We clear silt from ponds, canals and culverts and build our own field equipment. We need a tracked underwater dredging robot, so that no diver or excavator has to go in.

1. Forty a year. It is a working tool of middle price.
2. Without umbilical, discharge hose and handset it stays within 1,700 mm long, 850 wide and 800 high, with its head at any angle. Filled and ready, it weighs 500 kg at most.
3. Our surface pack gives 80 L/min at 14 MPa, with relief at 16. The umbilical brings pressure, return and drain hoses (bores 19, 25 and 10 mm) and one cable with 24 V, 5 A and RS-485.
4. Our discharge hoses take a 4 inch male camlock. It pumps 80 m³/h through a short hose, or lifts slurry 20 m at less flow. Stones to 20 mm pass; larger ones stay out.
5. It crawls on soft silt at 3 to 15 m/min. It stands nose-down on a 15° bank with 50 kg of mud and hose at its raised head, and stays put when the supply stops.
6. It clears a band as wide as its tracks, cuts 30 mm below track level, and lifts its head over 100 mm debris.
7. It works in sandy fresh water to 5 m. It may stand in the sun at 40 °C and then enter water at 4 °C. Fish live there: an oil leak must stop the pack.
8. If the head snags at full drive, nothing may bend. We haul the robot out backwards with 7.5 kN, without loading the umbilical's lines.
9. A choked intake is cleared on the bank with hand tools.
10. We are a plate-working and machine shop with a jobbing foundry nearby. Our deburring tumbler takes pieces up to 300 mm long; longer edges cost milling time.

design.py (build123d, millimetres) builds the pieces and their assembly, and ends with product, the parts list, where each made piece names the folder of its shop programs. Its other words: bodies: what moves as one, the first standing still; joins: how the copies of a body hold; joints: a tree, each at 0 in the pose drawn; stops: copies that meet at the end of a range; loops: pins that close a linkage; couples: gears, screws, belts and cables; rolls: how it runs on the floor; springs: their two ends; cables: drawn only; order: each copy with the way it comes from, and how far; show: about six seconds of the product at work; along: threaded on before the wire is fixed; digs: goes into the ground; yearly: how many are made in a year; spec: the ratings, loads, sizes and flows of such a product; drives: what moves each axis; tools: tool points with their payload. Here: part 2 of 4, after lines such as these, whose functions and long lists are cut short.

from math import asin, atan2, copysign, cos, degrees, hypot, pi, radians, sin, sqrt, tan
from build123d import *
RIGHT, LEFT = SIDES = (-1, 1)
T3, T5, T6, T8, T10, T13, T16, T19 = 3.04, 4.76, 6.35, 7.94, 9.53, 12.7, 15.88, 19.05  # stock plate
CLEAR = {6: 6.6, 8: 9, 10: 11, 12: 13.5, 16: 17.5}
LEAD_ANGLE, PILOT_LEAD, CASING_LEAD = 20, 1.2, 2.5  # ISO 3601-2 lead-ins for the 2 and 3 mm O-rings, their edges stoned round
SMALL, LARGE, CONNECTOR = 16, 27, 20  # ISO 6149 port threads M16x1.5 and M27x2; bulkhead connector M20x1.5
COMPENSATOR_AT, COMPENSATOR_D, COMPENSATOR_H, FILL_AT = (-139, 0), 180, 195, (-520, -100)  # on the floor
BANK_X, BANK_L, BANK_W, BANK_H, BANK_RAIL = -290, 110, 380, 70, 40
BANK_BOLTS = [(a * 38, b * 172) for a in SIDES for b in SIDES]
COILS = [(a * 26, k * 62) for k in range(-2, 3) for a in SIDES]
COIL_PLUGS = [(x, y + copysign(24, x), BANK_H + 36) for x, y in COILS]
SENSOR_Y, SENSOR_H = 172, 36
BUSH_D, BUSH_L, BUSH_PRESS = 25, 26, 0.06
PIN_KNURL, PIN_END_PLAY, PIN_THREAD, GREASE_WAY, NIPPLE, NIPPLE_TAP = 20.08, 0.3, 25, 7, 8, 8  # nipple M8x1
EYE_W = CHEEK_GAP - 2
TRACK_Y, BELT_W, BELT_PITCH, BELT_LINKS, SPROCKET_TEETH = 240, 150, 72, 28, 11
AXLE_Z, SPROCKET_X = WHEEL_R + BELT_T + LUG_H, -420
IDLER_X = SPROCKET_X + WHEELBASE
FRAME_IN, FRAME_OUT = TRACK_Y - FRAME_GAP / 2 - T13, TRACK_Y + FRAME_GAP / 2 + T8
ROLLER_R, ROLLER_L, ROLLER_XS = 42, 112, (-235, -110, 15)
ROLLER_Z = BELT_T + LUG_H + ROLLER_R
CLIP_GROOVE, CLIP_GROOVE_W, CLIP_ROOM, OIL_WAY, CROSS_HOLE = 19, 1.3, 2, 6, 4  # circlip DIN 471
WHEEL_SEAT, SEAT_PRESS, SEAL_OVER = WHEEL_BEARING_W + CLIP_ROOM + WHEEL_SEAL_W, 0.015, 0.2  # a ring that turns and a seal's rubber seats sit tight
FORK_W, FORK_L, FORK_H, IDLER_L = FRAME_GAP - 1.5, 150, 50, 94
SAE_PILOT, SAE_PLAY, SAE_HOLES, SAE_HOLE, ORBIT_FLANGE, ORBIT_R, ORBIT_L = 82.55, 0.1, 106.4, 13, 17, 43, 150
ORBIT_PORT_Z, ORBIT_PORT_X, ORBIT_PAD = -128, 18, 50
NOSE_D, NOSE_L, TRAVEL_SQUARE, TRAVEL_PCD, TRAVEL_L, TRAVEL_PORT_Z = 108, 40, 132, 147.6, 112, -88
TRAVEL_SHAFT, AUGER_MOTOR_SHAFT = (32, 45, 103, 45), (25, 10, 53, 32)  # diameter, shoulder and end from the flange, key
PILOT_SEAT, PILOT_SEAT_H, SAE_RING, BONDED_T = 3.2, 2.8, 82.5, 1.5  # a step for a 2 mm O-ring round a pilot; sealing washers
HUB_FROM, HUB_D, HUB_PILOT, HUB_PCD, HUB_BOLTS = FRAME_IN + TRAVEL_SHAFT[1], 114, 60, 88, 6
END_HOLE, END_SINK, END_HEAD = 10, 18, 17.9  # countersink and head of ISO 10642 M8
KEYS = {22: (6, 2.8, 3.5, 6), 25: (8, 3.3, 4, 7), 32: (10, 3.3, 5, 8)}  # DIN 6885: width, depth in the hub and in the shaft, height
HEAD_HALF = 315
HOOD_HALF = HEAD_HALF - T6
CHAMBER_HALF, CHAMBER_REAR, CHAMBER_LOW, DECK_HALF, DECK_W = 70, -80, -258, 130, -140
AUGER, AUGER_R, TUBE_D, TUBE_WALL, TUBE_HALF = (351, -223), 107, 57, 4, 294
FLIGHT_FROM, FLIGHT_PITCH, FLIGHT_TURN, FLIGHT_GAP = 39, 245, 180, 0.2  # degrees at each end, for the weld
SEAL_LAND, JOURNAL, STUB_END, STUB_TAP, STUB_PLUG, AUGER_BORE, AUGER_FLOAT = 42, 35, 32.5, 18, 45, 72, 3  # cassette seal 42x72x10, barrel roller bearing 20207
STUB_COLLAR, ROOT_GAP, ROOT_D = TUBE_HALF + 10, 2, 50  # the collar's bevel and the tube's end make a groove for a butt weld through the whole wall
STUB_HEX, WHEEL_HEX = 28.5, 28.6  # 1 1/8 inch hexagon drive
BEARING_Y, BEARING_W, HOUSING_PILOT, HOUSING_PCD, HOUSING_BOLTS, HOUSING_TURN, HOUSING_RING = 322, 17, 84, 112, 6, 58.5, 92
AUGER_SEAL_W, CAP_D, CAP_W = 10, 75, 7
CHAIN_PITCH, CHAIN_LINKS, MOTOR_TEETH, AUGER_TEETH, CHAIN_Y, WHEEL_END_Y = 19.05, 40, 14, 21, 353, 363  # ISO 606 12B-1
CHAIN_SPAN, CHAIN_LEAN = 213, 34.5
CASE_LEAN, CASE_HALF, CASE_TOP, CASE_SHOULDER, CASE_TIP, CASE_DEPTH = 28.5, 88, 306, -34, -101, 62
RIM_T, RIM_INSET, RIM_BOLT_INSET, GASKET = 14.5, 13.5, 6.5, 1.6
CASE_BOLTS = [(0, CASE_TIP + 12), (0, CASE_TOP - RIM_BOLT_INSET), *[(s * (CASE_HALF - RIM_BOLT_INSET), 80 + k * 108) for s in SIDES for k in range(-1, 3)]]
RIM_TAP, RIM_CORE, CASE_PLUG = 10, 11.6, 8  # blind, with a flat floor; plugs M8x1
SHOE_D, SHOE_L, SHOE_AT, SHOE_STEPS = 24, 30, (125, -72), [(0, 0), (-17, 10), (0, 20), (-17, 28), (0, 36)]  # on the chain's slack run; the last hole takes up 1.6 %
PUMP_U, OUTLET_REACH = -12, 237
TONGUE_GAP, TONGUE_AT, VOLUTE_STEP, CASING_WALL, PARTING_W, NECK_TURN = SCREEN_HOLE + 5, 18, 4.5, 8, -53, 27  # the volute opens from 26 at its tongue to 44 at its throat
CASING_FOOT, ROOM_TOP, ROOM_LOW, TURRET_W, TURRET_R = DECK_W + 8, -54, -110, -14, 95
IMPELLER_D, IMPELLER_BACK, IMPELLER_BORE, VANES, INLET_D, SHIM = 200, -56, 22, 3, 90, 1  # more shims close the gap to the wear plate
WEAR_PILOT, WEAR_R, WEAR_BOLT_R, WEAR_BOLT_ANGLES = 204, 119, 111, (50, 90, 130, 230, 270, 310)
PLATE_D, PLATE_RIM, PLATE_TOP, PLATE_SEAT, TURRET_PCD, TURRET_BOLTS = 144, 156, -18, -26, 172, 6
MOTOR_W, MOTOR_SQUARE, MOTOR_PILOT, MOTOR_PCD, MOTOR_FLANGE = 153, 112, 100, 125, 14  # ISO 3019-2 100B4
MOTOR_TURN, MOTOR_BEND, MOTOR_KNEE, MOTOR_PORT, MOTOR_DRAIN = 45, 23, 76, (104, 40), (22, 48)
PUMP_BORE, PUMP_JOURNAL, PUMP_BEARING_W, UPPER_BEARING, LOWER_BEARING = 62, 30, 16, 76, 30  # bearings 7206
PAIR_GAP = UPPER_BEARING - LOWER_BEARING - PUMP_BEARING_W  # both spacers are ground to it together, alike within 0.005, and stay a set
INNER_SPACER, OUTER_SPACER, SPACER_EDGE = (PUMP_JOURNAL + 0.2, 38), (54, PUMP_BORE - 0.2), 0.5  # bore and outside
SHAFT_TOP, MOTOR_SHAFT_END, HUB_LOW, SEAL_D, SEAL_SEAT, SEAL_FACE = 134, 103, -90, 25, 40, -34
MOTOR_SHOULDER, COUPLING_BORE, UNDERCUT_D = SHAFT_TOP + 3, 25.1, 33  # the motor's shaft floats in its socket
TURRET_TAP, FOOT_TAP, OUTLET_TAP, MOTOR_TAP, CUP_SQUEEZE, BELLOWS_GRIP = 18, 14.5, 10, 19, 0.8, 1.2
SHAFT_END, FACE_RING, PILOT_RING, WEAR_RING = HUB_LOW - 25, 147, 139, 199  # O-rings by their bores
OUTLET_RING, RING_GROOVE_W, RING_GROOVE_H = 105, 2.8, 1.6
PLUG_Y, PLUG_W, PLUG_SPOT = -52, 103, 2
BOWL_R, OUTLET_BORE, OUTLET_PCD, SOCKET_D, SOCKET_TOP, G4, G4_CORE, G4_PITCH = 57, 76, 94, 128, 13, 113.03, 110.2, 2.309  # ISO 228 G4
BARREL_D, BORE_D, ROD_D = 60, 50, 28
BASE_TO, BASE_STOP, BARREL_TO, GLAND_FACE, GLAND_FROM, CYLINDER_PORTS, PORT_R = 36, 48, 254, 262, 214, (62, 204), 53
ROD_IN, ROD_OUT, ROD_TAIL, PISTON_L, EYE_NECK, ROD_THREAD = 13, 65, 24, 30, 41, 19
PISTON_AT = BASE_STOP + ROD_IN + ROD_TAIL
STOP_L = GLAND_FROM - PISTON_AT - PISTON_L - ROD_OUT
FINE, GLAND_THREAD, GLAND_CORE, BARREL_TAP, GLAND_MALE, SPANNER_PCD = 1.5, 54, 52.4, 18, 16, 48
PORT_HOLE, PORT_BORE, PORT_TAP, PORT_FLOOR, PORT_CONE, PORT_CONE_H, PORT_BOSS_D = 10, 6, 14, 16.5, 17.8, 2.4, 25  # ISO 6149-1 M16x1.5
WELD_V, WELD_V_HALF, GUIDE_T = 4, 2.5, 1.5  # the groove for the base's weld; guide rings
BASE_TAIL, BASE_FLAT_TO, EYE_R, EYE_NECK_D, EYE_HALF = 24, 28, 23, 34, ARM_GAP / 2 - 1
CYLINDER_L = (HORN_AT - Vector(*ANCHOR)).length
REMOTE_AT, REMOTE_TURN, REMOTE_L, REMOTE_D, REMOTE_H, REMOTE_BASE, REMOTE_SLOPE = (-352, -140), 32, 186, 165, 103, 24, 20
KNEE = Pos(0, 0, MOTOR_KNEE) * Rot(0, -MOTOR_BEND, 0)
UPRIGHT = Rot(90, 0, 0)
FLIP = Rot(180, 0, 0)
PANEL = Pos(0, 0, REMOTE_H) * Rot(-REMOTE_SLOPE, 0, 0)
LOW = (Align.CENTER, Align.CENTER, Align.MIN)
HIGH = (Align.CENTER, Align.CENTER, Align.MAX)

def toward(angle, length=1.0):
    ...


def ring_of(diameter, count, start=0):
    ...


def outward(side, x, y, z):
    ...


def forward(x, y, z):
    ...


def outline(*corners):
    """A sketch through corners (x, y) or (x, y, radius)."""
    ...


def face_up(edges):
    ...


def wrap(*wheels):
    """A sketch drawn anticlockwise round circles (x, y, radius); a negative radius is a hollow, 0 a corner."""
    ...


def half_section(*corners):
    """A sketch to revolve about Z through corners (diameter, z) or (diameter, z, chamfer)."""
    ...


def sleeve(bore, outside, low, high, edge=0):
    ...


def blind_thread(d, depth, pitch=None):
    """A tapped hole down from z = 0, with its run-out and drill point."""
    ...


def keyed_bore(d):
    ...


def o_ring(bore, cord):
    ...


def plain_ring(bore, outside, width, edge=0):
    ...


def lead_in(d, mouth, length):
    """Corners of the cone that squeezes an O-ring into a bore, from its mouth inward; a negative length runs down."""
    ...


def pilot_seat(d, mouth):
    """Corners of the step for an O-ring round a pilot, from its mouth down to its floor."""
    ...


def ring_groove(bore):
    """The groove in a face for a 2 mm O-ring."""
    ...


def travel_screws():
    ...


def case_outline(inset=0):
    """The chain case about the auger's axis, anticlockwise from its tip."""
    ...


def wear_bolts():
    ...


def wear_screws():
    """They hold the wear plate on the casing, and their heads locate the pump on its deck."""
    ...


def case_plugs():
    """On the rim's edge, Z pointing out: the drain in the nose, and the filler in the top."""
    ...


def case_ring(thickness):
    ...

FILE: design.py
def make_case_rim():  # the cover is welded on it, and it is faced after that; the case holds 2.5 L of oil
    with BuildPart() as rim:
        add(case_ring(RIM_T))
        with Locations(*[Pos(*p) * FLIP for p in CASE_BOLTS]):
            Hole(3, RIM_TAP)
            Hole(2.5, RIM_CORE)
        with Locations(*case_plugs()):
            Hole(CASE_PLUG / 2, 22)
    return rim.part


def make_case_gasket():
    with BuildPart() as gasket:
        add(case_ring(GASKET))
        with Locations(*CASE_BOLTS):
            Hole(CLEAR[6] / 2)
    return gasket.part


def make_shoe_pad():  # the shoe is moved on by a hole as the chain wears
    (left, right), (low, high) = [(min(v) - 12, max(v) + 12) for v in zip(*SHOE_STEPS)]
    with BuildPart() as pad:
        extrude(outline((left, low, 8), (right, low, 8), (right, high, 8), (left, high, 8)), T19)
        with Locations(*SHOE_STEPS):
            Hole(5)
    return pad.part


def make_chain_shoe():
    return plain_ring(10.5, SHOE_D, SHOE_L, 0.5)


COVER_H = CASE_DEPTH - GASKET - RIM_T


def make_case_cover():  # its corners are welded oil-tight
    inner, flat = [[Vector(*p) for p in case_outline(inset)] for inset in (T3, 2 * T3)]
    with BuildPart() as cover:
        extrude(Plane.XY.offset(COVER_H - T3) * outline(*case_outline(2 * T3)), T3)
        for k in range(5):
            a, b = flat[k - 1], flat[k]
            wall = Plane(a, x_dir=(b - a).rotate(Axis.Z, -90), z_dir=a - b)
            knee = COVER_H - 2 * T3
            bend = outline((0, knee + T3), (T3, knee + T3, T3), (T3, knee), (2 * T3, knee), (2 * T3, COVER_H, 2 * T3), (0, COVER_H))
            extrude(wall.offset(-1) * bend, 2 - (b - a).length)
            skirt = Plane(inner[k - 1], x_dir=wall.x_dir, z_dir=wall.z_dir)
            extrude(skirt.offset(-0.3) * outline((0, 0), (T3, 0), (T3, knee), (0, knee)), 0.6 - (inner[k] - inner[k - 1]).length)
    return cover.part


# ---------------------------------------------------------------- auger

def make_auger_tube():  # the weldment is straightened on its journals to 0.5
    with BuildPart() as tube:
        revolve(sleeve(TUBE_D - 2 * TUBE_WALL, TUBE_D, -TUBE_HALF, TUBE_HALF), Axis.Z)
    return tube.part


STUB_SEAT, SHAFT_SEAT = JOURNAL + SEAT_PRESS, PUMP_JOURNAL + SEAT_PRESS


def stub(shoulder, *end):  # measured from the auger's middle
    plug, start = TUBE_D - 2 * TUBE_WALL - 0.3, TUBE_HALF - STUB_PLUG
    groove = [(ROOT_D, TUBE_HALF), (ROOT_D, TUBE_HALF + ROOT_GAP), (TUBE_D, TUBE_HALF + ROOT_GAP + (TUBE_D - ROOT_D) / 2)]  # the weld melts the step that sets its root gap
    with BuildPart() as part:
        revolve(half_section((0, start), (plug, start, 2), (plug, TUBE_HALF), *groove, (TUBE_D, STUB_COLLAR, 1), (SEAL_LAND, STUB_COLLAR), (SEAL_LAND, shoulder, 1), (STUB_SEAT, shoulder), *end, (0, end[-1][1])), Axis.Z)
    return part.part


def make_idle_stub():
    return stub(BEARING_Y + AUGER_FLOAT, (STUB_SEAT, BEARING_Y + AUGER_FLOAT + BEARING_W, 1))


def key_slot(d, low, high, cut=0):
    """A parallel key, or with cut its seat, on the +X side of a shaft."""
    width, _, depth, height = KEYS[d]
    with BuildPart() as key:
        with BuildSketch(Plane.YZ.offset(d / 2 - depth)):
            with Locations((0, (low + high) / 2)):
                SlotOverall(high - low, width, rotation=90)
        extrude(amount=height + cut)
    return key.part


BEARING_BACK = BEARING_Y + BEARING_W
STUB_SHOULDER = BEARING_BACK - 0.5  # the chain wheel's hub clamps the inner ring


def stub_flats():
    with BuildSketch() as flats:
        RegularPolygon(STUB_HEX / 2, 6, major_radius=False)
    return flats.sketch


def make_drive_stub():
    with BuildPart() as part:
        add(stub(BEARING_Y, (STUB_SEAT, STUB_SHOULDER, 0.5), (STUB_END, STUB_SHOULDER), (STUB_END, WHEEL_END_Y - 1, 0.5)))
        with BuildSketch(Plane.XY.offset(STUB_SHOULDER)):
            Circle(JOURNAL / 2)
            add(stub_flats(), mode=Mode.SUBTRACT)
        extrude(amount=WHEEL_END_Y - STUB_SHOULDER, mode=Mode.SUBTRACT)
        with Locations((0, 0, WHEEL_END_Y - 1)):
            add(blind_thread(8, STUB_TAP), mode=Mode.SUBTRACT)
    return part.part


def helix_band(hand, radii, low, high, start=0, turn=FLIGHT_TURN):
    """A screw surface's band between two heights, which are functions of the radius."""
    with BuildPart() as band:
        with BuildSketch(Plane.XZ):
            with BuildLine():
                under = Spline(*[(r, low(r)) for r in radii])
                over = Spline(*[(r, high(r)) for r in radii])
                Line(under @ 0, over @ 0)
                Line(under @ 1, over @ 1)
            make_face()
        sweep(path=Edge.make_helix(FLIGHT_PITCH, FLIGHT_PITCH * turn / 360, AUGER_R / 2, lefthand=hand < 0), is_frenet=True)
    return band.part.rotate(Axis.Z, hand * start).translate((0, 0, FLIGHT_PITCH * start / 360)) if start else band.part


def flight_half(r):
    """Half the plate's thickness, measured along the axis."""
    return T6 / 2 * hypot(1, FLIGHT_PITCH / (2 * pi * r))


def flight(hand):
    root = TUBE_D / 2 + 0.1
    return helix_band(hand, [root + (AUGER_R - root) * k / 6 for k in range(7)], lambda r: -flight_half(r), flight_half, FLIGHT_GAP, FLIGHT_TURN - 2 * FLIGHT_GAP)


def make_left_flight():  # right-handed; pressed in half turns
    return flight(1)


def make_right_flight():  # left-handed; pressed in half turns
    return flight(-1)


def make_paddle():
    with BuildPart() as paddle:
        Box(AUGER_R - TUBE_D / 2, 2 * FLIGHT_FROM + T6, T6, align=(Align.MIN, Align.CENTER, Align.MIN))
    return paddle.part


def bearing_housing(*mouth):  # the seal goes in from the auger's side and the bearing from outside
    web = HOOD_HALF + AUGER_SEAL_W + 0.5
    with BuildPart() as housing:
        revolve(half_section((AUGER_BORE, HOOD_HALF, 1), (HOUSING_PILOT, HOOD_HALF, 1), (HOUSING_PILOT, HEAD_HALF), (HOUSING_PCD + 20, HEAD_HALF), (HOUSING_PCD + 20, HEAD_HALF + 10, 1),
                             (88, HEAD_HALF + 10), (88, mouth[0][1], 2), *mouth, (AUGER_BORE, BEARING_Y), (64, BEARING_Y), (64, web), (AUGER_BORE, web)), Axis.Z)
        with Locations(*[(*p, HEAD_HALF) for p in ring_of(HOUSING_PCD, HOUSING_BOLTS)]):
            Hole(CLEAR[6] / 2, 12)
    return housing.part


def make_drive_housing():  # its bearing locates the auger, and runs in the chain case's oil
    clip = BEARING_BACK + 2.65
    with BuildPart() as housing:
        add(bearing_housing((AUGER_BORE, clip + 4, 1), (AUGER_BORE, clip), (AUGER_BORE + 3, clip), (AUGER_BORE + 3, BEARING_BACK), (AUGER_BORE, BEARING_BACK)))
        with Locations((0, 0, HEAD_HALF)):
            add(ring_groove(HOUSING_RING), mode=Mode.SUBTRACT)
    return housing.part


def make_idle_housing():  # its bearing is packed with grease, and floats by the weldments' tolerance
    cap = BEARING_BACK + 2 * AUGER_FLOAT
    return bearing_housing((CAP_D, cap + CAP_W, 0.5), (CAP_D, cap), (AUGER_BORE, cap, 0.5))


# ---------------------------------------------------------------- pump

THROAT = Pos(OUTLET_REACH, 0, PARTING_W) * Rot(0, 0, -NECK_TURN)
THROAT_L, THROAT_W, THROAT_DEPTH = 205, 70, BOWL_R - CASING_WALL - 1


def volute(wall=0):
    """A spiral of an eighth and three quarter circles, clockwise from the tongue; its ends are joined across the throat."""
    centre, radius, start = Vector(0, 0), IMPELLER_D / 2 + TONGUE_GAP + wall, 90 - NECK_TURN
    with BuildSketch() as spiral:
        with BuildLine():
            first = CenterArc(centre, radius, TONGUE_AT, start - 90 - TONGUE_AT)
            for angle in (start - 90, start - 180, start - 270):
                centre, radius = centre - toward(angle, VOLUTE_STEP), radius + VOLUTE_STEP
                last = CenterArc(centre, radius, angle, -90)
            TangentArc(last @ 1, first @ 0, tangent=last % 1)
        make_face()
        fillet(spiral.vertices().sort_by_distance(first @ 0)[0], 30 - wall)
    return face_up(spiral.edges())


def casing_outside():
    """Volute, foot, turret, throat and outlet bowl."""
    low, top = ROOM_LOW - CASING_WALL, ROOM_TOP + CASING_WALL
    with BuildPart() as trough:
        tail = 15 - THROAT_L - BOWL_R
        revolve(outline((tail, 0), (BOWL_R, 0), (BOWL_R, BOWL_R, BOWL_R), (tail, BOWL_R, BOWL_R)), Axis.X, -180)
    with BuildPart() as body:
        parting = Plane.XY.offset(PARTING_W) * volute(CASING_WALL + 1)
        extrude(parting, top - PARTING_W, taper=4)
        extrude(parting, PARTING_W - low, dir=(0, 0, -1), taper=1.5)
        fillet(body.faces().sort_by(Axis.Z)[0].edges(), 14)
        fillet(body.faces().sort_by(Axis.Z)[-1].edges(), 5)
        revolve(half_section((0, CASING_FOOT), (2 * WEAR_R, CASING_FOOT), (2 * WEAR_R + 0.4, low - 3), (2 * WEAR_R + 7, low + 0.5), (2 * WEAR_R + 10, PARTING_W), (2 * WEAR_R + 8, top - 4), (2 * TURRET_R + 10, top - 1), (2 * TURRET_R + 1.2, top + 4), (2 * TURRET_R, TURRET_W), (0, TURRET_W)), Axis.Z)
        with Locations(THROAT):
            add(trough.part)
    return body.part


def casing_room():
    # the volute's passage, the throat and the way up to the outlet
    half = THROAT_W / 2
    with BuildPart() as throat:
        extrude(Plane.YZ * outline((-half, -THROAT_DEPTH, 30), (half, -THROAT_DEPTH, 30), (half, -CASING_WALL, 6), (-half, -CASING_WALL, 6)), -THROAT_L)
        revolve(Plane.XZ * outline((0, -THROAT_DEPTH - 1), (OUTLET_BORE / 2, -THROAT_DEPTH - 1, 31), (OUTLET_BORE / 2, 30), (0, 30)), Axis.Z)
    with BuildPart() as room:
        extrude(Plane.XY.offset(ROOM_LOW) * volute(), ROOM_TOP - ROOM_LOW)
        fillet(room.edges().filter_by(Plane.XY), 8)
        with Locations(THROAT):
            add(throat.part)
    return room.part


def make_pump_casing():
    with BuildPart() as casing:
        add(casing_outside())
        add(casing_room(), mode=Mode.SUBTRACT)
        revolve(half_section((0, CASING_FOOT), *lead_in(WEAR_PILOT, CASING_FOOT, CASING_LEAD), (WEAR_PILOT, ROOM_LOW + 1), (PLATE_D, ROOM_LOW + 1), *lead_in(PLATE_D, PLATE_SEAT, -CASING_LEAD)[::-1],
                             (PLATE_RIM, PLATE_SEAT), (PLATE_RIM, TURRET_W), (0, TURRET_W)), Axis.Z, mode=Mode.SUBTRACT)
        with Locations(*[(*p, TURRET_W) for p in ring_of(TURRET_PCD, TURRET_BOLTS)]):
            add(blind_thread(8, TURRET_TAP), mode=Mode.SUBTRACT)
        with Locations(*[Pos(*p, CASING_FOOT) * FLIP for p in wear_bolts() + wear_screws()]):
            add(blind_thread(8, FOOT_TAP), mode=Mode.SUBTRACT)
        with Locations(*[(OUTLET_REACH + x, y, PARTING_W) for x, y in socket_bolts()]):
            add(blind_thread(6, OUTLET_TAP), mode=Mode.SUBTRACT)
        with Locations((OUTLET_REACH, 0, PARTING_W - RING_GROOVE_H)):  # seal groove
            add(ring_groove(OUTLET_RING), mode=Mode.SUBTRACT)
    return casing.part


def socket_bolts():
    return ring_of(OUTLET_PCD, 3, -NECK_TURN)


WEAR_GROOVE, PILOT_GROOVE, STEP_Z = CASING_FOOT + 8, -38, PLATE_TOP - 2.4


def groove(d, bore, z):
    """Corners of a seat for a 3 mm O-ring in a spigot, squeezed by a fifth."""
    return [(d, z - 2), (bore + 0.2, z - 2), (bore + 0.2, z + 2), (d, z + 2)]


def make_wear_plate():  # its face is hardened against the sand
    pilot = WEAR_PILOT - 0.2
    with BuildPart() as plate:
        revolve(half_section((INLET_D + 20, DECK_W), (2 * WEAR_R, DECK_W, 1), (2 * WEAR_R, CASING_FOOT), (pilot, CASING_FOOT), *groove(pilot, WEAR_RING, WEAR_GROOVE), (pilot, ROOM_LOW, 1), (INLET_D, ROOM_LOW, 1), (INLET_D, ROOM_LOW - 10)), Axis.Z)
        with Locations(*[(*p, DECK_W) for p in wear_bolts() + wear_screws()]):
            Hole(CLEAR[8] / 2, 10)
    return plate.part


def make_seal_plate():
    d, rim, top = PLATE_D - 0.1, PLATE_RIM - 0.4, PLATE_TOP - 0.1
    with BuildPart() as plate:
        revolve(half_section((60, ROOM_TOP, 2), (d, ROOM_TOP, 1.5), *groove(d, PILOT_RING, PILOT_GROOVE), (d, PLATE_SEAT), (rim, PLATE_SEAT), (rim, STEP_Z), (FACE_RING, STEP_Z), (FACE_RING, top, 0.5),
                             (SEAL_D + 3, top), (SEAL_D + 3, SEAL_FACE + 8), (SEAL_SEAT, SEAL_FACE + 8), (SEAL_SEAT, SEAL_FACE, 0.5), (60, SEAL_FACE)), Axis.Z)
    return plate.part


def vane(thickness, z):
    """Swept back for a clockwise turn, seen from above."""
    with BuildSketch(Plane.XY.offset(z)) as blade:
        with BuildLine():
            spine = CenterArc((0, 42), 62, -62, 108, mode=Mode.PRIVATE)
        SlotArc(spine, thickness)
    return blade.sketch


def impeller_body(stock=0):
    under = IMPELLER_BACK - 8
    with BuildPart() as body:
        revolve(half_section((0, IMPELLER_BACK + stock), (IMPELLER_D + 2 * stock, IMPELLER_BACK + stock), (IMPELLER_D + 2 * stock, under), (60, under), (46, under - 8), (44, HUB_LOW - stock), (0, HUB_LOW - stock)), Axis.Z)
        blade = loft([vane(19, under + 0.5).face(), vane(12, under - 3).face(), vane(9, ROOM_LOW + 1 - stock).face()], ruled=True, mode=Mode.PRIVATE)
        with PolarLocations(0, VANES):
            add(blade)
        revolve(sleeve(IMPELLER_D + 2 * stock, IMPELLER_D + 40, ROOM_LOW - stock, ROOM_TOP + 2), Axis.Z, mode=Mode.SUBTRACT)
    return body.part


def make_impeller():  # open, with three vanes that pass what the screen passes; cast steel, hardened against the sand
    with BuildPart() as impeller:
        add(impeller_body())
        extrude(Plane.XY.offset(HUB_LOW) * keyed_bore(IMPELLER_BORE), IMPELLER_BACK - HUB_LOW, mode=Mode.SUBTRACT)
    return impeller.part


SHAFT_KEY = (IMPELLER_BORE, HUB_LOW + 4, IMPELLER_BACK - 2)
BEARING_TOP = UPPER_BEARING + PUMP_BEARING_W


def make_pump_shaft():
    nut, hub, floor = LOWER_BEARING - 10, HUB_LOW + 1, MOTOR_SHAFT_END - 5
    with BuildPart() as shaft:
        revolve(half_section((0, SHAFT_END), (16, SHAFT_END, 1.5), (16, hub - 4), (13, hub - 4), (13, hub), (IMPELLER_BORE, hub, 0.5), (IMPELLER_BORE, IMPELLER_BACK + SHIM), (SEAL_D, IMPELLER_BACK + SHIM, 0.3), (SEAL_D, nut),
                             (PUMP_JOURNAL, nut, 1), (PUMP_JOURNAL, LOWER_BEARING + 3), (SHAFT_SEAT, LOWER_BEARING + 4), (SHAFT_SEAT, BEARING_TOP), (42, BEARING_TOP), (42, SHAFT_TOP, 1), (COUPLING_BORE, SHAFT_TOP, 0.5), (COUPLING_BORE, floor), (0, floor)), Axis.Z)
        add(rod(UNDERCUT_D, floor + 1, floor + 7), mode=Mode.SUBTRACT)  # the slotting tool runs out here
        extrude(Plane.XY.offset(SHAFT_TOP) * keyed_bore(25), MOTOR_SHAFT_END - SHAFT_TOP, mode=Mode.SUBTRACT)
        add(key_slot(*SHAFT_KEY, 1), mode=Mode.SUBTRACT)
    return shaft.part


def make_inner_spacer():
    return plain_ring(*INNER_SPACER, PAIR_GAP, SPACER_EDGE)


def make_outer_spacer():
    return plain_ring(*OUTER_SPACER, PAIR_GAP, SPACER_EDGE)


FRAME_BODY = [(154, 15), (148, 18), (145, 18.2), (140, 21), (140, 28), (96, 56), (96, MOTOR_W - 35), (106, MOTOR_W - 29.5)]
FRAME_ROOM = [(54, 24), (108, 15), (120, 8), (128, TURRET_W - 1)]  # oil chamber


def frame_ribs():
    """Three ribs, the panel and boss of the oil filler, and the pad over it."""
    section = lambda z, reach, root, tip: Plane.XY.offset(z) * outline((40, -root), (reach, -tip), (reach, tip), (40, root))
    rib = loft([section(22, 68, 7, 3), section(MOTOR_W - 28, 54, 7, 3)], mode=Mode.PRIVATE)
    panel = loft([section(48, 50, 24, 17), section(MOTOR_W - 28, 49.5, 24, 17)], mode=Mode.PRIVATE)
    pad = extrude(Plane.XZ.offset(MOTOR_SQUARE / 2 - 3) * outline((-8, MOTOR_W - 25, 4), (8, MOTOR_W - 25, 4), (8, MOTOR_W - 5, 4), (-8, MOTOR_W - 5, 4)), 7, taper=8, mode=Mode.PRIVATE)
    return [*[Rot(0, 0, a) * rib for a in (0, 90, 180)], Rot(0, 0, -90) * panel, pad, Solid.make_cone(12.8, 13.3, 12, Plane((0, PLUG_Y, PLUG_W), z_dir=(0, 1, 0)))]


def make_bearing_frame():
    pilot, ribs = PLATE_RIM - 0.1, frame_ribs()
    with BuildPart() as frame:
        revolve(half_section((128, PLATE_TOP), (pilot, PLATE_TOP, 0.5), (pilot, TURRET_W), (2 * TURRET_R, TURRET_W), (2 * TURRET_R, 0, 2), (FRAME_BODY[0][0], 0), *FRAME_BODY, (0, FRAME_BODY[-1][1]), (0, PLATE_TOP)), Axis.Z)
        with BuildSketch(Plane.XY.offset(MOTOR_W)):
            RectangleRounded(MOTOR_SQUARE, MOTOR_SQUARE, 14)
        extrude(amount=-30)
        add(ribs)
        revolve(half_section((0, PLATE_TOP), (128, PLATE_TOP), *FRAME_ROOM[::-1], (54, LOWER_BEARING), (PUMP_BORE, LOWER_BEARING), (PUMP_BORE, BEARING_TOP), (65, BEARING_TOP), (65, BEARING_TOP + 2.15), (PUMP_BORE, BEARING_TOP + 2.15),
                             (PUMP_BORE, BEARING_TOP + 6), (70, BEARING_TOP + 10), (70, MOTOR_W - 14), (MOTOR_PILOT, MOTOR_W - 14), (MOTOR_PILOT, MOTOR_W - PILOT_SEAT_H), *pilot_seat(MOTOR_PILOT, MOTOR_W)[::-1], (0, MOTOR_W)), Axis.Z, mode=Mode.SUBTRACT)
        with Locations(*[(*p, MOTOR_W) for p in ring_of(MOTOR_PCD, 4, 45)]):
            add(blind_thread(10, MOTOR_TAP), mode=Mode.SUBTRACT)
        with Locations(*[(*p, TURRET_W) for p in ring_of(TURRET_PCD, TURRET_BOLTS, -MOTOR_TURN)]):
            Hole(CLEAR[8] / 2, 15)
        with Locations(Pos(0, PLUG_Y, PLUG_W) * UPRIGHT):  # oil filler
            CounterBoreHole(6, 10, PLUG_SPOT, 26)
    return frame.part


def make_outlet_socket():
    with BuildPart() as socket:
        revolve(half_section((OUTLET_BORE, PARTING_W), (SOCKET_D, PARTING_W, 5), (SOCKET_D, SOCKET_TOP, 1), (G4, SOCKET_TOP, 1.5), (G4, SOCKET_TOP - 33), (G4_CORE, SOCKET_TOP - 33), (G4_CORE, PARTING_W + 8), (OUTLET_BORE, PARTING_W + 8)), Axis.Z)
        with Locations(*[(*p, PARTING_W) for p in socket_bolts()]):
            Hole(CLEAR[6] / 2, 9)
    return socket.part


# ---------------------------------------------------------------- cylinders

def make_barrel():  # bored and honed right through before it is welded; the piston stops short of the welds
    root = BARREL_TO - BARREL_TAP
    with BuildPart() as barrel:
        revolve(half_section((BORE_D, BASE_TO), (BARREL_D - 2 * WELD_V, BASE_TO), (BARREL_D, BASE_TO + WELD_V_HALF), (BARREL_D, BARREL_TO, 0.5), (GLAND_THREAD, BARREL_TO, 0.5),
                             (GLAND_THREAD, root), (GLAND_CORE, root), (GLAND_CORE, root - 4), (BORE_D, root - 8)), Axis.Z)
        with Locations(*[forward(BARREL_D / 2, 0, z) for z in CYLINDER_PORTS]):
            Hole(PORT_HOLE / 2, 8)
    return barrel.part

BASE_PROFILE = [(0, -BASE_TAIL), (BARREL_D, -BASE_TAIL, 6), (BARREL_D, BASE_TO - WELD_V_HALF), (BARREL_D - 2 * WELD_V, BASE_TO), (BORE_D - 0.2, BASE_TO), (BORE_D - 0.2, BASE_STOP, 1), (0, BASE_STOP)]


def make_cylinder_base():
    with BuildPart() as base:
        revolve(half_section(*BASE_PROFILE), Axis.Z)
        with Locations(*[(0, s * (EYE_W / 2 + 10), BASE_FLAT_TO) for s in SIDES]):
            Box(BARREL_D, 20, 60, align=HIGH, mode=Mode.SUBTRACT)
        with Locations(UPRIGHT):
            Hole(BUSH_D / 2)
    return base.part


PORT_SEAT = [(PORT_CONE, 0), (PORT_CONE - 2 * PORT_CONE_H * tan(radians(15)), -PORT_CONE_H), (SMALL, -PORT_CONE_H - 0.25)]  # the O-ring's cone


def make_port_boss():  # its foot is bevelled for the weld
    seat, spigot, foot, core = BARREL_D / 2, PORT_HOLE - 0.2, 14, SMALL - FINE
    with BuildPart() as boss:
        revolve(half_section((PORT_BORE, seat - 4), (spigot, seat - 4, 0.5), (spigot, seat), (foot, seat), (PORT_BOSS_D, seat + (PORT_BOSS_D - foot) / 2), (PORT_BOSS_D, PORT_R, 0.5), *[(d, PORT_R + z) for d, z in PORT_SEAT],
                             (SMALL, PORT_R - PORT_TAP), (core, PORT_R - PORT_TAP), (core, PORT_R - PORT_FLOOR), (PORT_BORE, PORT_R - PORT_FLOOR)), Axis.Z)
    return boss.part


GLAND_GROOVES = {  # from, width, floor
    "guide": (GLAND_FROM + 4, 9.7, ROD_D + 2 * GUIDE_T), "seal": (GLAND_FROM + 22, 7, ROD_D + 8), "wiper": (GLAND_FACE - 7, 5, ROD_D + 8), "ring": (GLAND_FROM + 6, 4, BORE_D - 4.65),
}
PISTON_GROOVES = [(3, 5.6, BORE_D - 2 * GUIDE_T), (13, 4.2, BORE_D - 11), (21.4, 5.6, BORE_D - 2 * GUIDE_T)]  # guide ring, ISO 7425-1 seal, guide ring


def make_gland():
    d, bore, lip = BORE_D - 0.05, ROD_D + 0.5, ROD_D + 6
    ring, ring_w, ring_floor = GLAND_GROOVES["ring"]
    with BuildPart() as gland:
        revolve(half_section((bore, GLAND_FROM, 0.5), (d, GLAND_FROM, 1), (d, ring), (ring_floor, ring), (ring_floor, ring + ring_w), (d, ring + ring_w), (d, BARREL_TO - GLAND_MALE), (GLAND_THREAD, BARREL_TO - GLAND_MALE, 1), (GLAND_THREAD, BARREL_TO - 3),
                             (51.5, BARREL_TO - 3), (51.5, BARREL_TO), (BARREL_D, BARREL_TO), (BARREL_D, GLAND_FACE, 1), (bore, GLAND_FACE)), Axis.Z)
        for z, width, floor in (GLAND_GROOVES[k] for k in ("guide", "seal", "wiper")):
            revolve(sleeve(ROD_D, floor, z, z + width), Axis.Z, mode=Mode.SUBTRACT)
        with Locations((0, 0, GLAND_FACE)):  # the wiper's lip stands out through it
            Hole(lip / 2, 3)
        with Locations(*[(*p, GLAND_FACE) for p in ring_of(SPANNER_PCD, 2)]):  # for a pin spanner
            Hole(2.5, 4)
    return gland.part


def make_piston():  # only its guide rings touch the barrel
    d = BORE_D - 0.6
    with BuildPart() as piston:
        revolve(half_section((16.2, 0, 0.5), (d, 0, 0.5), (d, PISTON_L, 0.5), *pilot_seat(16, PISTON_L), (16.2, PISTON_L - PILOT_SEAT_H)), Axis.Z)
        for z, width, floor in PISTON_GROOVES:
            revolve(sleeve(floor, BORE_D, z, z + width), Axis.Z, mode=Mode.SUBTRACT)
    return piston.part


def make_stop_tube():  # ends the stroke before the head reaches the tracks
    return plain_ring(ROD_D + 0.5, 36, STOP_L, 0.5)


def make_rod():
    tail, step, neck = PISTON_AT - ROD_TAIL, PISTON_AT + PISTON_L, CYLINDER_L - EYE_NECK
    with BuildPart() as rod:
        revolve(half_section((0, tail), (16, tail, 1.5), (16, step), (ROD_D, step, 1), (ROD_D, neck, 1), (13, neck), (13, neck + 3), (16, neck + 3), (16, neck + ROD_THREAD, 1.5), (0, neck + ROD_THREAD)), Axis.Z)
    return rod.part


def make_rod_eye():
    with BuildPart() as eye:
        revolve(half_section((0, -EYE_NECK), (EYE_NECK_D, -EYE_NECK, 1), (EYE_NECK_D, 0), (0, 0)), Axis.Z)
        Sphere(EYE_R)
        with Locations(*[(0, s * (EYE_HALF + 10), 0) for s in SIDES]):
            Box(60, 20, 2 * EYE_NECK + 2, mode=Mode.SUBTRACT)
        with Locations(UPRIGHT):
            Hole(BUSH_D / 2)
        with Locations(Pos(0, 0, -EYE_NECK) * FLIP):
            add(blind_thread(16, ROD_THREAD + 1, FINE), mode=Mode.SUBTRACT)
    return eye.part


# ---------------------------------------------------------------- bought units

def hexagon(flats, low, high, sides=6):
    with BuildPart() as prism:
        with BuildSketch(Plane.XY.offset(low)):
            RegularPolygon(flats / 2, sides, major_radius=False)
        extrude(amount=high - low)
    return prism.part


def rod(d, low, high, edge=0):
    return Solid.revolve(half_section((0, low), (d, low, edge)[:3 if edge else 2], (d, high, edge)[:3 if edge else 2], (0, high)), 360, Axis.Z)


FLATS = {6: (10, 4, 5.2), 8: (13, 5.3, 6.8), 10: (16, 6.4, 8.4), 12: (18, 7.5, 10.8), 16: (24, 10, 14.8)}  # across flats, head, nut


def make_hex_bolt(d, length):
    with BuildPart() as bolt:
        add(hexagon(FLATS[d][0], 0, FLATS[d][1]))
        add(rod(d, -length, 0))
    return bolt.part


def make_cap_screw(d, length, head=None):
    across, high = head or ({6: 10, 8: 13, 10: 16, 12: 18}[d], d)
    with BuildPart() as screw:
        revolve(half_section((0, -length), (d, -length), (d, 0), (across, 0), (across, high, high / 2 if head else d / 10), (0, high)), Axis.Z)
        add(hexagon(0.7 * d, high / 2, high), mode=Mode.SUBTRACT)
    return screw.part


def make_end_bolt():
    with BuildPart() as screw:
        revolve(half_section((0, 0), (END_HEAD, 0), (8, (8 - END_HEAD) / 2), (8, -20), (0, -20)), Axis.Z)
        add(hexagon(5, -3, 0), mode=Mode.SUBTRACT)
    return screw.part


def make_nut(d, flats=None, high=None):
    with BuildPart() as nut:
        add(hexagon(flats or FLATS[d][0], 0, high or FLATS[d][2]))
        Hole(d / 2)
    return nut.part


def make_lock_nut(d):
    flats, _, high = FLATS[d]
    with BuildPart() as nut:
        add(hexagon(flats, 0, high))
        revolve(half_section((0, high), (0.94 * flats, high), (0.8 * flats, high + 0.3 * d), (0, high + 0.3 * d)), Axis.Z)
        Hole(d / 2)
    return nut.part


def make_shaft_lock_nut():
    with BuildPart() as nut:
        revolve(half_section((PUMP_JOURNAL, 0), (45, 0), (45, 7), (38, 9), (PUMP_JOURNAL, 9)), Axis.Z)
    return nut.part


def make_bearing(bore, outside, width, inner_share=0.32):
    """Inner and outer ring."""
    race = round(bore + inner_share * (outside - bore), 1)
    return plain_ring(bore, race, width), plain_ring(race + 0.1, outside, width)


def make_cassette_seal(bore, outside, width):
    """Sleeve and case, each a steel shell with a rubber skin of 0.7 on its seat: the lips run on the hard sleeve, behind a labyrinth."""
    return plain_ring(bore - SEAL_OVER, bore + 4, width), plain_ring(bore + 4, outside + SEAL_OVER, width)


def make_wheel_circlip():
    with BuildPart() as clip:
        with BuildSketch():
            with Locations((-0.6, 0)):
                Circle(CLIP_GROOVE / 2 + 2)
            with Locations(*[(CLIP_GROOVE / 2 + 1.5, s * 3) for s in SIDES]):
                Circle(2.2)
            Circle(CLIP_GROOVE / 2, mode=Mode.SUBTRACT)
            Rectangle(CLIP_GROOVE, 2, align=(Align.MIN, Align.CENTER), mode=Mode.SUBTRACT)
        extrude(amount=1.2)
    return clip.part


def make_nipple():
    with BuildPart() as nipple:
        add(hexagon(9, 0, 3))
        revolve(half_section((0, 1.5), (6, 3), (NIPPLE, 3), (NIPPLE, -6, 0.5), (0, -6)), Axis.Z)
    return nipple.part


def orbital_ports(motor, z):
    return [motor * forward(ORBIT_PAD, s * ORBIT_PORT_X, z) for s in SIDES]


def orbital_motor(flange, length, pilot, pilot_l, port_z, shaft):
    with BuildPart() as motor:
        extrude(flange, -ORBIT_FLANGE)
        revolve(half_section((0, -length), (2 * ORBIT_R, -length, 4), (2 * ORBIT_R, -40), (76, -34), (76, 0), (pilot, 0), (pilot, pilot_l, 0.5), (0, pilot_l)), Axis.Z)
        with Locations((ORBIT_PAD / 2, 0, port_z)):
            Box(ORBIT_PAD, 64, 32)
        with Locations(*orbital_ports(Location(), port_z)):
            Hole(SMALL / 2, 12)
        add(rod(shaft[0] + 8.1, -40, pilot_l), mode=Mode.SUBTRACT)
    return motor.part


def make_auger_motor():
    flange = wrap((SAE_HOLES / 2, 0, 13), (0, 0, ORBIT_R + 4), (-SAE_HOLES / 2, 0, 13), (0, 0, ORBIT_R + 4))
    with BuildPart() as motor:
        add(orbital_motor(flange, ORBIT_L, SAE_PILOT, 6, ORBIT_PORT_Z, AUGER_MOTOR_SHAFT))
        with Locations(*ring_of(SAE_HOLES, 2)):
            Hole(6, ORBIT_FLANGE + 1)
    return motor.part


def make_travel_motor():  # its bearings take 15 kN in the belt's middle, twice the pull at the recoil stop
    with BuildSketch() as flange:
        RectangleRounded(TRAVEL_SQUARE, TRAVEL_SQUARE, 14)
    with BuildPart() as motor:
        add(orbital_motor(flange.sketch, TRAVEL_L, NOSE_D, NOSE_L, TRAVEL_PORT_Z, TRAVEL_SHAFT))
        with Locations(*travel_screws()):
            Hole(CLEAR[12] / 2, ORBIT_FLANGE + 1)
    return motor.part


def make_orbital_shaft(shaft):
    d, shoulder, reach, key = shaft
    with BuildPart() as part:
        revolve(half_section((0, -39.9), (d + 8, -39.9), (d + 8, shoulder), (d, shoulder), (d, reach, 0.5), (0, reach)), Axis.Z)
        add(key_slot(d, reach - 4 - key, reach - 4))
        with Locations((0, 0, reach)):
            Hole(4, 20)
    return part.part


def motor_ports():
    """Near and far main port, then the case drain; Z points out and X back along the bent body."""
    up, out = MOTOR_PORT
    return [KNEE * Location(Plane(at, x_dir=(0, 0, -1), z_dir=way)) for at, way in (((0, -out, up), (0, -1, 0)), ((0, out, up), (0, 1, 0)), ((MOTOR_DRAIN[1], 0, MOTOR_DRAIN[0]), (1, 0, 0)))]


def make_pump_motor():
    up, out = MOTOR_PORT
    with BuildPart() as head:
        revolve(half_section((0, 0), (86, 0), (90, 40), (92, 68), (0, 68)), Axis.Z)
        for low, high, inset in ((68, 82, 0), (82, 83, 2), (83, 95, 0)):  # the housing's flange, the seam, and the end cap's flange
            with BuildSketch(Plane.XY.offset(low)):
                RectangleRounded(98 - inset, 92 - inset, 10)
                if low > 68:
                    with GridLocations(1, 92, 1, 2):
                        Rectangle(54, 22, mode=Mode.SUBTRACT)
            extrude(amount=high - low)
        with BuildSketch(Plane.XZ):  # port block
            add(outline((-24, 95), (24, 95), (24, 128, 3), (-24, 128, 3)))
        extrude(amount=out - 5, both=True)
        extrude(Plane.XZ * outline((-47, 95), (47, 95), (47, 100), (24, 122), (-24, 122), (-47, 100)), 9, both=True)  # ribs
        with Locations(Pos(0, 0, up) * UPRIGHT):  # port bosses
            add(rod(46, -out, out, 1))
        with Locations(*[(x, y, 95) for x, y in ring_of(100, 4, 45)]):
            add(make_cap_screw(10, 5, (15, 6)))
        with Locations(forward(0, 0, MOTOR_DRAIN[0])):
            Cylinder(13, MOTOR_DRAIN[1], align=LOW)
        with Locations(Pos(0, 0, 14) * Rot(0, -90, 0)):  # second drain, plugged
            add(rod(26, 30, 48))
            add(rod(21, 48, 55, 1.5))
            add(hexagon(8, 50, 55), mode=Mode.SUBTRACT)
        with Locations((41, 0, 56)):  # rating plate
            Box(18, 30, 32)
        with Locations(*[Rot(0, 0, a) * Pos(41, 0, z) for a, z in ((-36, 38), (36, 38), (-48, 66), (48, 66))]):  # cast lugs
            Box(16, 24, 4)
    with BuildPart() as motor:
        with BuildSketch():
            RectangleRounded(MOTOR_SQUARE - 4, MOTOR_SQUARE - 4, 12)
        extrude(amount=MOTOR_FLANGE)
        revolve(half_section((0, -12), (MOTOR_PILOT, -12, 1), (MOTOR_PILOT, MOTOR_FLANGE), (94, MOTOR_FLANGE), (94, 24), (84, 30), (86, MOTOR_KNEE), (0, MOTOR_KNEE)), Axis.Z)
        with Locations((0, 0, MOTOR_KNEE)):
            Sphere(43.5)
        with Locations(KNEE):
            add(head.part)
        with Locations(*ring_of(MOTOR_PCD, 4, 45)):
            Hole(CLEAR[10] / 2, MOTOR_FLANGE + 1)
        for port, thread in zip(motor_ports(), (LARGE, LARGE, SMALL)):
            with Locations(port):
                Hole(thread / 2, 14)
        Hole(15.05, 30)
    return motor.part


def make_pump_motor_shaft():
    end = MOTOR_SHAFT_END - MOTOR_W
    with BuildPart() as shaft:
        revolve(half_section((0, end), (25, end, 1), (25, MOTOR_SHOULDER - MOTOR_W), (30, MOTOR_SHOULDER - MOTOR_W), (30, 29.9), (0, 29.9)), Axis.Z)
        add(key_slot(25, end + 3, -18))
    return shaft.part


def pitch_radius(teeth):
    return CHAIN_PITCH / 2 / sin(pi / teeth)


def chain_rollers():
    """Round the two sprockets; the auger is at the origin and the motor on +X."""
    big, small = pitch_radius(AUGER_TEETH), pitch_radius(MOTOR_TEETH)
    path = wrap((0, 0, big), (CHAIN_SPAN, 0, small)).outer_wire()
    start = path.param_at_point((-big, 0))
    return [path.position_at((start + k / CHAIN_LINKS) % 1) for k in range(CHAIN_LINKS)]


def make_chain():
    pins = chain_rollers()
    with BuildPart() as chain:
        for odd, near in enumerate((6, 7.7)):
            links = [Pos((a + b) / 2) * Rot(0, 0, degrees(atan2(b.Y - a.Y, b.X - a.X))) for a, b in list(zip(pins, pins[1:] + pins[:1]))[odd::2]]
            with BuildSketch(Plane.XY.offset(near), Plane.XY.offset(-near - 1.8)):
                with Locations(*links):
                    SlotCenterToCenter(CHAIN_PITCH, 15.6 - odd)
            extrude(amount=1.8)
        with Locations(*pins):
            Cylinder(6.03, 13)
    return chain.part


def make_chain_wheel(teeth, bore, hub, low):
    r = pitch_radius(teeth)
    with BuildPart() as wheel:
        with BuildSketch():
            Circle(r + 5)
            with PolarLocations(0, teeth):
                add(wrap((r, 0, 6.3), (r + 8, -9, 0), (r + 8, 9, 0)), mode=Mode.SUBTRACT)
        extrude(amount=5.5, both=True)
        add(rod(hub, low - CHAIN_Y, WHEEL_END_Y - CHAIN_Y))
        extrude(bore, 40, both=True, mode=Mode.SUBTRACT)
    return wheel.part


def make_camlock():  # MIL-C-27487 type F, 4 inch, on a G4 thread
    with BuildPart() as adapter:
        revolve(half_section((100, -28), (G4, -28, 1.5), (G4, 14), (114, 14), (114, 30), (119.5, 32), (119.5, 36), (108, 43), (108, 50), (119.5, 57), (119.5, 68, 2), (102, 68, 1)), Axis.Z)
        add(hexagon(122, 0, 14, 8))
        Hole(50)
    return adapter.part


HOSE_END = {SMALL: (22, 20, 10, 8), LARGE: (36, 32, 18, 14)}  # across flats, ferrule, tube, bore
UNION_OUT, UNION_IN = 46, 28


def make_union(thread):
    flats, ferrule, tube, bore = HOSE_END[thread]
    with BuildPart() as union:
        add(hexagon(flats + 2, 0, 7))
        add(hexagon(flats, 9, 22))
        revolve(half_section((0, -UNION_IN), (thread, -UNION_IN, 1), (thread, 23), (ferrule, 23), (ferrule, UNION_OUT, 1), (0, UNION_OUT)), Axis.Z)
        Hole(bore / 2)
    return union.part


FLOOR_END = {"x": 50, "z": 40, "heading": (1, 0, 0)}  # where a floor union's hose leaves it


def make_floor_union():
    flats, ferrule, tube, bore = HOSE_END[SMALL]
    path = FilletPolyline((0, 0, -UNION_IN), (0, 0, FLOOR_END["z"]), (FLOOR_END["x"], 0, FLOOR_END["z"]), radius=15)
    with BuildPart() as union:
        with BuildSketch(Plane.XY.offset(-UNION_IN)):
            Circle(tube / 2)
        sweep(path=path)
        add(rod(SMALL, -UNION_IN, 23, 1))
        add(hexagon(flats + 2, 0, 7))
        add(hexagon(flats, 9, 22))
        with Locations(forward(0, 0, FLOOR_END["z"])):
            add(rod(ferrule, FLOOR_END["x"] - 28, FLOOR_END["x"], 1))
        with BuildSketch(Plane.XY.offset(-UNION_IN)):
            Circle(bore / 2 - 1)
        sweep(path=path, mode=Mode.SUBTRACT)
    return union.part


def make_stud_coupling():
    flats, ferrule, tube, bore = HOSE_END[SMALL]
    with BuildPart() as coupling:
        add(rod(SMALL, -10, 24))
        add(hexagon(flats, 0, 7))
        add(hexagon(flats, 10, 22))
        Hole(bore / 2)
    return coupling.part


ELBOWS = {"short": (SMALL, 19, 8, 42), "drain": (SMALL, 52, 18, 58), "large": (LARGE, 42, 22, 92)}  # thread, height, bend, reach
STUD_L, STUD_NECK = 11.5, 4  # ISO 6149-3


def make_elbow(kind):
    thread, high, bend, reach = ELBOWS[kind]
    flats, ferrule, tube, bore = HOSE_END[thread]
    path = FilletPolyline((0, 0, -STUD_L), (0, 0, high), (reach, 0, high), radius=bend)
    with BuildPart() as elbow:
        with BuildSketch(Plane.XY.offset(-STUD_L)):
            Circle(tube / 2)
        sweep(path=path)
        add(rod(thread, -STUD_L, -STUD_NECK))
        add(rod(thread - 2.2, -STUD_NECK, 2))
        add(hexagon(flats, 0, 7))
        add(hexagon(flats - 3, 6, high - bend - 3))
        with Locations(forward(0, 0, high)):
            add(rod(ferrule, reach - 1.4 * ferrule, reach, 1))
        with BuildSketch(Plane.XY.offset(-STUD_L)):
            Circle(bore / 2 - 0.5)
        sweep(path=path, mode=Mode.SUBTRACT)
    return elbow.part


SOCKET_IN, SOCKET_OUT, PLUG_OUT, COUPLING_THREAD = 15, 22, 75, 24


def make_umbilical_socket():
    with BuildPart() as socket:
        revolve(half_section((0, -SOCKET_IN), (CONNECTOR, -SOCKET_IN, 1), (CONNECTOR, 8), (COUPLING_THREAD, 8), (COUPLING_THREAD, SOCKET_OUT, 1), (0, SOCKET_OUT)), Axis.Z)
        add(hexagon(27, 0, 8))
    return socket.part


def make_umbilical_plug():
    with BuildPart() as plug:
        revolve(half_section((COUPLING_THREAD, 10), (32, 10, 1), (32, 42, 2), (22, 42), (14, PLUG_OUT), (0, PLUG_OUT), (0, SOCKET_OUT), (COUPLING_THREAD, SOCKET_OUT)), Axis.Z)
    return plug.part


def make_wall_valve(thread):
    flats, ferrule = HOSE_END[thread][:2]
    with BuildPart() as valve:
        add(hexagon(flats + 2, 0, 10))
        revolve(half_section((0, -22), (thread, -22, 1), (thread, 10), (ferrule, 10), (ferrule, 32, 2), (0, 32)), Axis.Z)
    return valve.part


LEVEL_PLUG, LEVEL_PLUG_L = Rot(0, 0, 135) * forward(COMPENSATOR_D / 2, 0, COMPENSATOR_H - 25), 14


def make_compensator():  # the water reaches its sprung diaphragm through the stem; half full, it takes up 45 K either way
    with BuildPart() as compensator:
        revolve(half_section((8, 0), (8, -20), (SMALL, -20, 1), (SMALL, 0), (COMPENSATOR_D, 0, 3), (COMPENSATOR_D, COMPENSATOR_H, 10), (0, COMPENSATOR_H), (0, 0)), Axis.Z)
        with Locations(LEVEL_PLUG):
            add(rod(12, -2, LEVEL_PLUG_L, 1))
    return compensator.part


SHACKLE_PIN, SHACKLE_BOW, SHACKLE_EYE_W, SHACKLE_JAW, SHACKLE_L = 16, 12.7, 13, 21, 48  # the last is from the pin's axis to the inside of the bow
SHACKLE_HALF = SHACKLE_JAW / 2 + SHACKLE_EYE_W


def make_shackle():
    r, end = (SHACKLE_JAW + SHACKLE_EYE_W) / 2, SHACKLE_L + SHACKLE_BOW / 2
    with BuildPart() as shackle:
        with BuildLine(Plane.XZ):
            Line((0, -r), (end - r, -r))
            ThreePointArc((end - r, -r), (end, 0), (end - r, r))
            Line((end - r, r), (0, r))
        path = shackle.pending_edges_as_wire
        with BuildSketch(Plane((0, 0, -r), z_dir=(1, 0, 0))):
            Circle(SHACKLE_BOW / 2)
        sweep(path=path)
        with Locations(*[(0, 0, s * r) for s in SIDES]):
            Cylinder(SHACKLE_PIN, SHACKLE_EYE_W)
        Hole(SHACKLE_PIN / 2)
    return shackle.part


def make_shackle_pin():
    with BuildPart() as pin:
        add(rod(SHACKLE_PIN, -SHACKLE_HALF, SHACKLE_HALF + 1, 1))
        add(hexagon(22, SHACKLE_HALF, SHACKLE_HALF + 8))
    return pin.part


THIMBLE_BORE, THIMBLE_W, GRIP_R = 36, 10, 32


def make_umbilical_grip():  # its thimble; its tether and its mesh are among the cables
    return o_ring(THIMBLE_BORE, THIMBLE_W)


BANK_FRONT = {  # y, height
    "right rod": (-174, 18), "right base": (-142, 18), "auger B": (-174, 52), "auger A": (-142, 52), "drain": (-108, 14), "pump A": (-106, 48), "pump B": (108, 42), "left base": (174, 22), "left rod": (150, 52),
}
BANK_REAR = {"pressure": (-160, 48), "return": (-104, 48), "leak": (0, 16)}
BANK_TRAVEL = [(s * y, 58) for s in SIDES for y in (30, 58)]
BANK_STUB = 22


def make_valve_bank():
    with BuildPart() as bank:
        Box(BANK_L, BANK_W, BANK_H, align=LOW)
        with Locations(*[(x, y, BANK_H) for x, y in COILS]):
            Cylinder(19, 48, align=LOW)
            Cylinder(10, 58, align=LOW)
        with Locations(*COIL_PLUGS):
            Box(20, 14, 14)
        with Locations((0, SENSOR_Y, BANK_H)):  # pressure sensor
            add(hexagon(22, 0, SENSOR_H))
        with Locations((0, -SENSOR_Y, BANK_H)):  # relief valve
            add(hexagon(27, 0, 36))
        for s, ports in ((1, BANK_FRONT.items()), (-1, [*BANK_REAR.items(), *enumerate(BANK_TRAVEL)])):
            for name, (y, z) in ports:
                with Locations(Pos(s * BANK_L / 2, y, z) * Rot(0, 90 * s, 0)):
                    add(hexagon(32 if name in ("pump A", "pump B", "pressure", "return") else 22, 0, BANK_STUB))
        with Locations(*BANK_BOLTS):
            Hole(CLEAR[8] / 2)
    return bank.part


def make_rod_seal():
    with BuildPart() as cup:
        revolve(sleeve(ROD_D, ROD_D + 8, 0, 6), Axis.Z)
        revolve(sleeve(ROD_D + 2.6, ROD_D + 5.4, 0, 4), Axis.Z, mode=Mode.SUBTRACT)
    return cup.part


def make_piston_seal():  # drawn free: its crown is squeezed by an eighth of its height, and seals both ways
    base, crown = PISTON_GROOVES[1][2] - 0.2, BORE_D + 1.4
    with BuildPart() as ring:
        revolve(half_section((base, -1.8), (base + 6, -1.8), (crown, -0.6), (crown, 0.6), (base + 6, 1.8), (base, 1.8)), Axis.Z)
    return ring.part


def make_wiper():
    with BuildPart() as wiper:
        revolve(half_section((ROD_D + 1, 0), (ROD_D + 8, 0), (ROD_D + 8, 4.8), (ROD_D + 5.6, 4.8), (ROD_D + 2, 7), (ROD_D, 7), (ROD_D, 4)), Axis.Z)
    return wiper.part


BELLOWS_D, BELLOWS_L = 31, 16


def make_seal_head():
    top = SEAL_FACE - IMPELLER_BACK - SHIM
    with BuildPart() as head:
        revolve(half_section((BELLOWS_D, 0), (SEAL_SEAT - 4, 0), (SEAL_SEAT - 4, top), (SEAL_D + 1, top), (SEAL_D + 1, BELLOWS_L), (BELLOWS_D, BELLOWS_L)), Axis.Z)
    return head.part


def make_leak_probe():
    with BuildPart() as probe:
        Box(36, 24, 14, align=LOW)
    return probe.part


def make_remote_base():
    with BuildPart() as base:
        extrude(Plane.XZ * outline((-82, 0, 4), (82, 0, 4), (88, 12), (101, 12), (101, REMOTE_BASE), (-101, REMOTE_BASE), (-101, 12), (-88, 12)), -REMOTE_D)
        fillet(base.edges().filter_by(Axis.Z), 5)
    return base.part


GUARD_POST, LUG_X, LUG_Z, LUG_T, STRAP_RING = (REMOTE_L / 2 + 3, 7), 108, 81, 10, 18


def make_remote_case():
    with BuildPart() as case:
        with BuildSketch(Plane.XY.offset(REMOTE_BASE)):
            with Locations((0, REMOTE_D / 2)):
                RectangleRounded(REMOTE_L - 4, REMOTE_D, 12)
        extrude(amount=REMOTE_H)
        split(bisect_by=Plane(PANEL), keep=Keep.BOTTOM)
        with BuildSketch(Plane(PANEL).offset(-14)):  # the panel's rim
            with Locations((0, 24)):
                RectangleRounded(REMOTE_L - 2, REMOTE_D - 12, 10, align=(Align.CENTER, Align.MIN))
        extrude(amount=5)
        with BuildSketch(Plane.XY.offset(LUG_Z - LUG_T / 2)):  # harness lugs
            with Locations((0, GUARD_POST[1])):
                SlotOverall(2 * LUG_X + 14, 2 * GUARD_POST[1])
        extrude(amount=LUG_T)
        with Locations(*[(0, y, 0) for y in (2, 2 * GUARD_POST[1])]):  # gussets under the lugs
            for s in SIDES:
                add(Solid.extrude(Plane.XZ * outline((s * 80, LUG_Z), (s * 80, LUG_Z - 30), (s * 103, LUG_Z - LUG_T / 2), (s * 103, LUG_Z)), (0, -2, 0)))
        with Locations(*[(s * x, GUARD_POST[1], 0) for s in SIDES for x in (GUARD_POST[0], LUG_X)]):
            Hole(3.6)
        with Locations((-4, 0, REMOTE_H - 6)):  # belt clip
            add(Solid.extrude(outline((-36, 2), (-30, -8, 3), (30, -8, 3), (36, 2)), (0, 0, 6)))
    return case.part


def make_remote_guard():
    x, y = GUARD_POST
    side = lambda s: [(s * x, y, REMOTE_BASE), (s * x, y, 152), (s * x, 100, 149)]
    nose = lambda s: [(s * x, 150, 112), (s * x, REMOTE_D, 78)]
    with BuildPart() as guard:
        with BuildLine():
            FilletPolyline(*side(-1), *nose(-1), *nose(1)[::-1], *side(1)[::-1], radius=16)
        path = guard.pending_edges_as_wire
        with BuildSketch(Plane(side(-1)[0])):
            Circle(3.5)
        sweep(path=path)
    return guard.part


def make_joystick():
    with BuildPart() as stick:
        revolve(half_section((0, 0), (30, 0), (26, 6), (18, 9), (22, 13), (16, 17), (20, 21), (16, 25), (24, 27), (24, 35, 2), (0, 35)), Axis.Z)
    return stick.part


def make_toggle():
    with BuildPart() as toggle:
        revolve(half_section((0, 0), (12, 0), (12, 6), (6, 8), (6, 20, 1), (0, 20)), Axis.Z)
    return toggle.part


def make_key_switch():
    with BuildPart() as switch:
        add(rod(20, 0, 10, 1))
        with Locations((0, 0, 10)):
            Box(6, 20, 12, align=LOW)
    return switch.part


def make_stop_button():
    with BuildPart() as button:
        revolve(half_section((0, 0), (18, 0), (18, 4), (26, 4), (26, 20, 3), (0, 20)), Axis.Z)
    return button.part


def make_webbing(*rows, buckle=False, tail=0):
    """Rows: x, y, z of the middle, and the half width as a vector. The buckle lies at the second."""
    places = []
    for k, row in enumerate(rows):
        run = Vector(*rows[min(k + 1, len(rows) - 1)][:3]) - Vector(*rows[max(k - 1, 0)][:3])
        wide = Vector(*row[3:])
        thick = run.cross(wide).normalized() * 1.25
        places.append(Face(Wire.make_polygon([Vector(*row[:3]) + wide * a + thick * b for a, b in ((-1, -1), (1, -1), (1, 1), (-1, 1))])))
    with BuildPart() as strap:
        loft(places, ruled=True)
        if buckle:
            at, run = Vector(*rows[1][:3]), Vector(*rows[2][:3]) - Vector(*rows[0][:3])
            with Locations(Plane(at, x_dir=run, z_dir=run.cross(Vector(*rows[1][3:])))):
                Box(20, 34, 6)
                with GridLocations(14, 1, 2, 1):
                    Box(4, 34, 11)
                with Locations(Rot(0, 0, tail) * Pos(20, 0, 0)):  # the loose end
                    Box(34, 24, 3)
    return strap.part


def make_harness_ring():
    return o_ring(30, 3)


REAR_STRAP = [(-454, -197, 608, 8, -4, 0), (-444, -232, 588, 12, -4, 0), (-421, -278, 549, 13, 0, 0), (-407, -303, 546, 14, 0, 0), (-403, -312, 528, 14, 0, 0), (-396, -318, 482, 14, 0, 0), (-383, -325, 393, 6, -5, 0), (-382, -335, 319, 13, 0, 0), (-352, -350, 198, 20, 6, 0)]
FRONT_STRAP = [(-254, -71, 608, 8, 4, 0), (-240, -102, 580, 13, 5, 0), (-222, -153, 549, 13, 5, 0), (-174, -256, 553, 14, 5, 0), (-157, -303, 546, 14, 0, 0), (-152, -312, 528, 14, 0, 0), (-139, -320, 496, 12, 0, 0), (-144, -326, 435, 13, 0, 0), (-149, -335, 364, 6, -3, 0), (-150, -345, 310, 20, 6, 0)]
NECK_PAD = [REAR_STRAP[-1], (-308, -362, 65, 20, 6, 0), (-266, -372, 18, 14, 8, 8), (-204, -372, 36, 0, 8, 8), (-156, -368, 92, -6, 6, 4), (-148, -364, 127, -8, 2, 0), (-142, -355, 220, -20, -4, 0), (*FRONT_STRAP[-1][:3], -20, -6, 0)]


# ---------------------------------------------------------------- places

def wheel_axes():
    """Each roller, then each idler: its axis and length."""
    return [(outward(s, x, TRACK_Y, ROLLER_Z), ROLLER_L) for s in SIDES for x in ROLLER_XS] + [(outward(s, IDLER_X, TRACK_Y, AXLE_Z), IDLER_L) for s in SIDES]


def both_ends(axis, distance):
    return [axis * end * Pos(0, 0, distance) for end in (Location(), FLIP)]


def travel_motor_at(side):
    return outward(side, SPROCKET_X, FRAME_IN, AXLE_Z) * Rot(0, 0, 180)


def hub_at(side):
    return Pos(SPROCKET_X, side * HUB_FROM, AXLE_Z) * Rot(-90 * side, 0, 0)
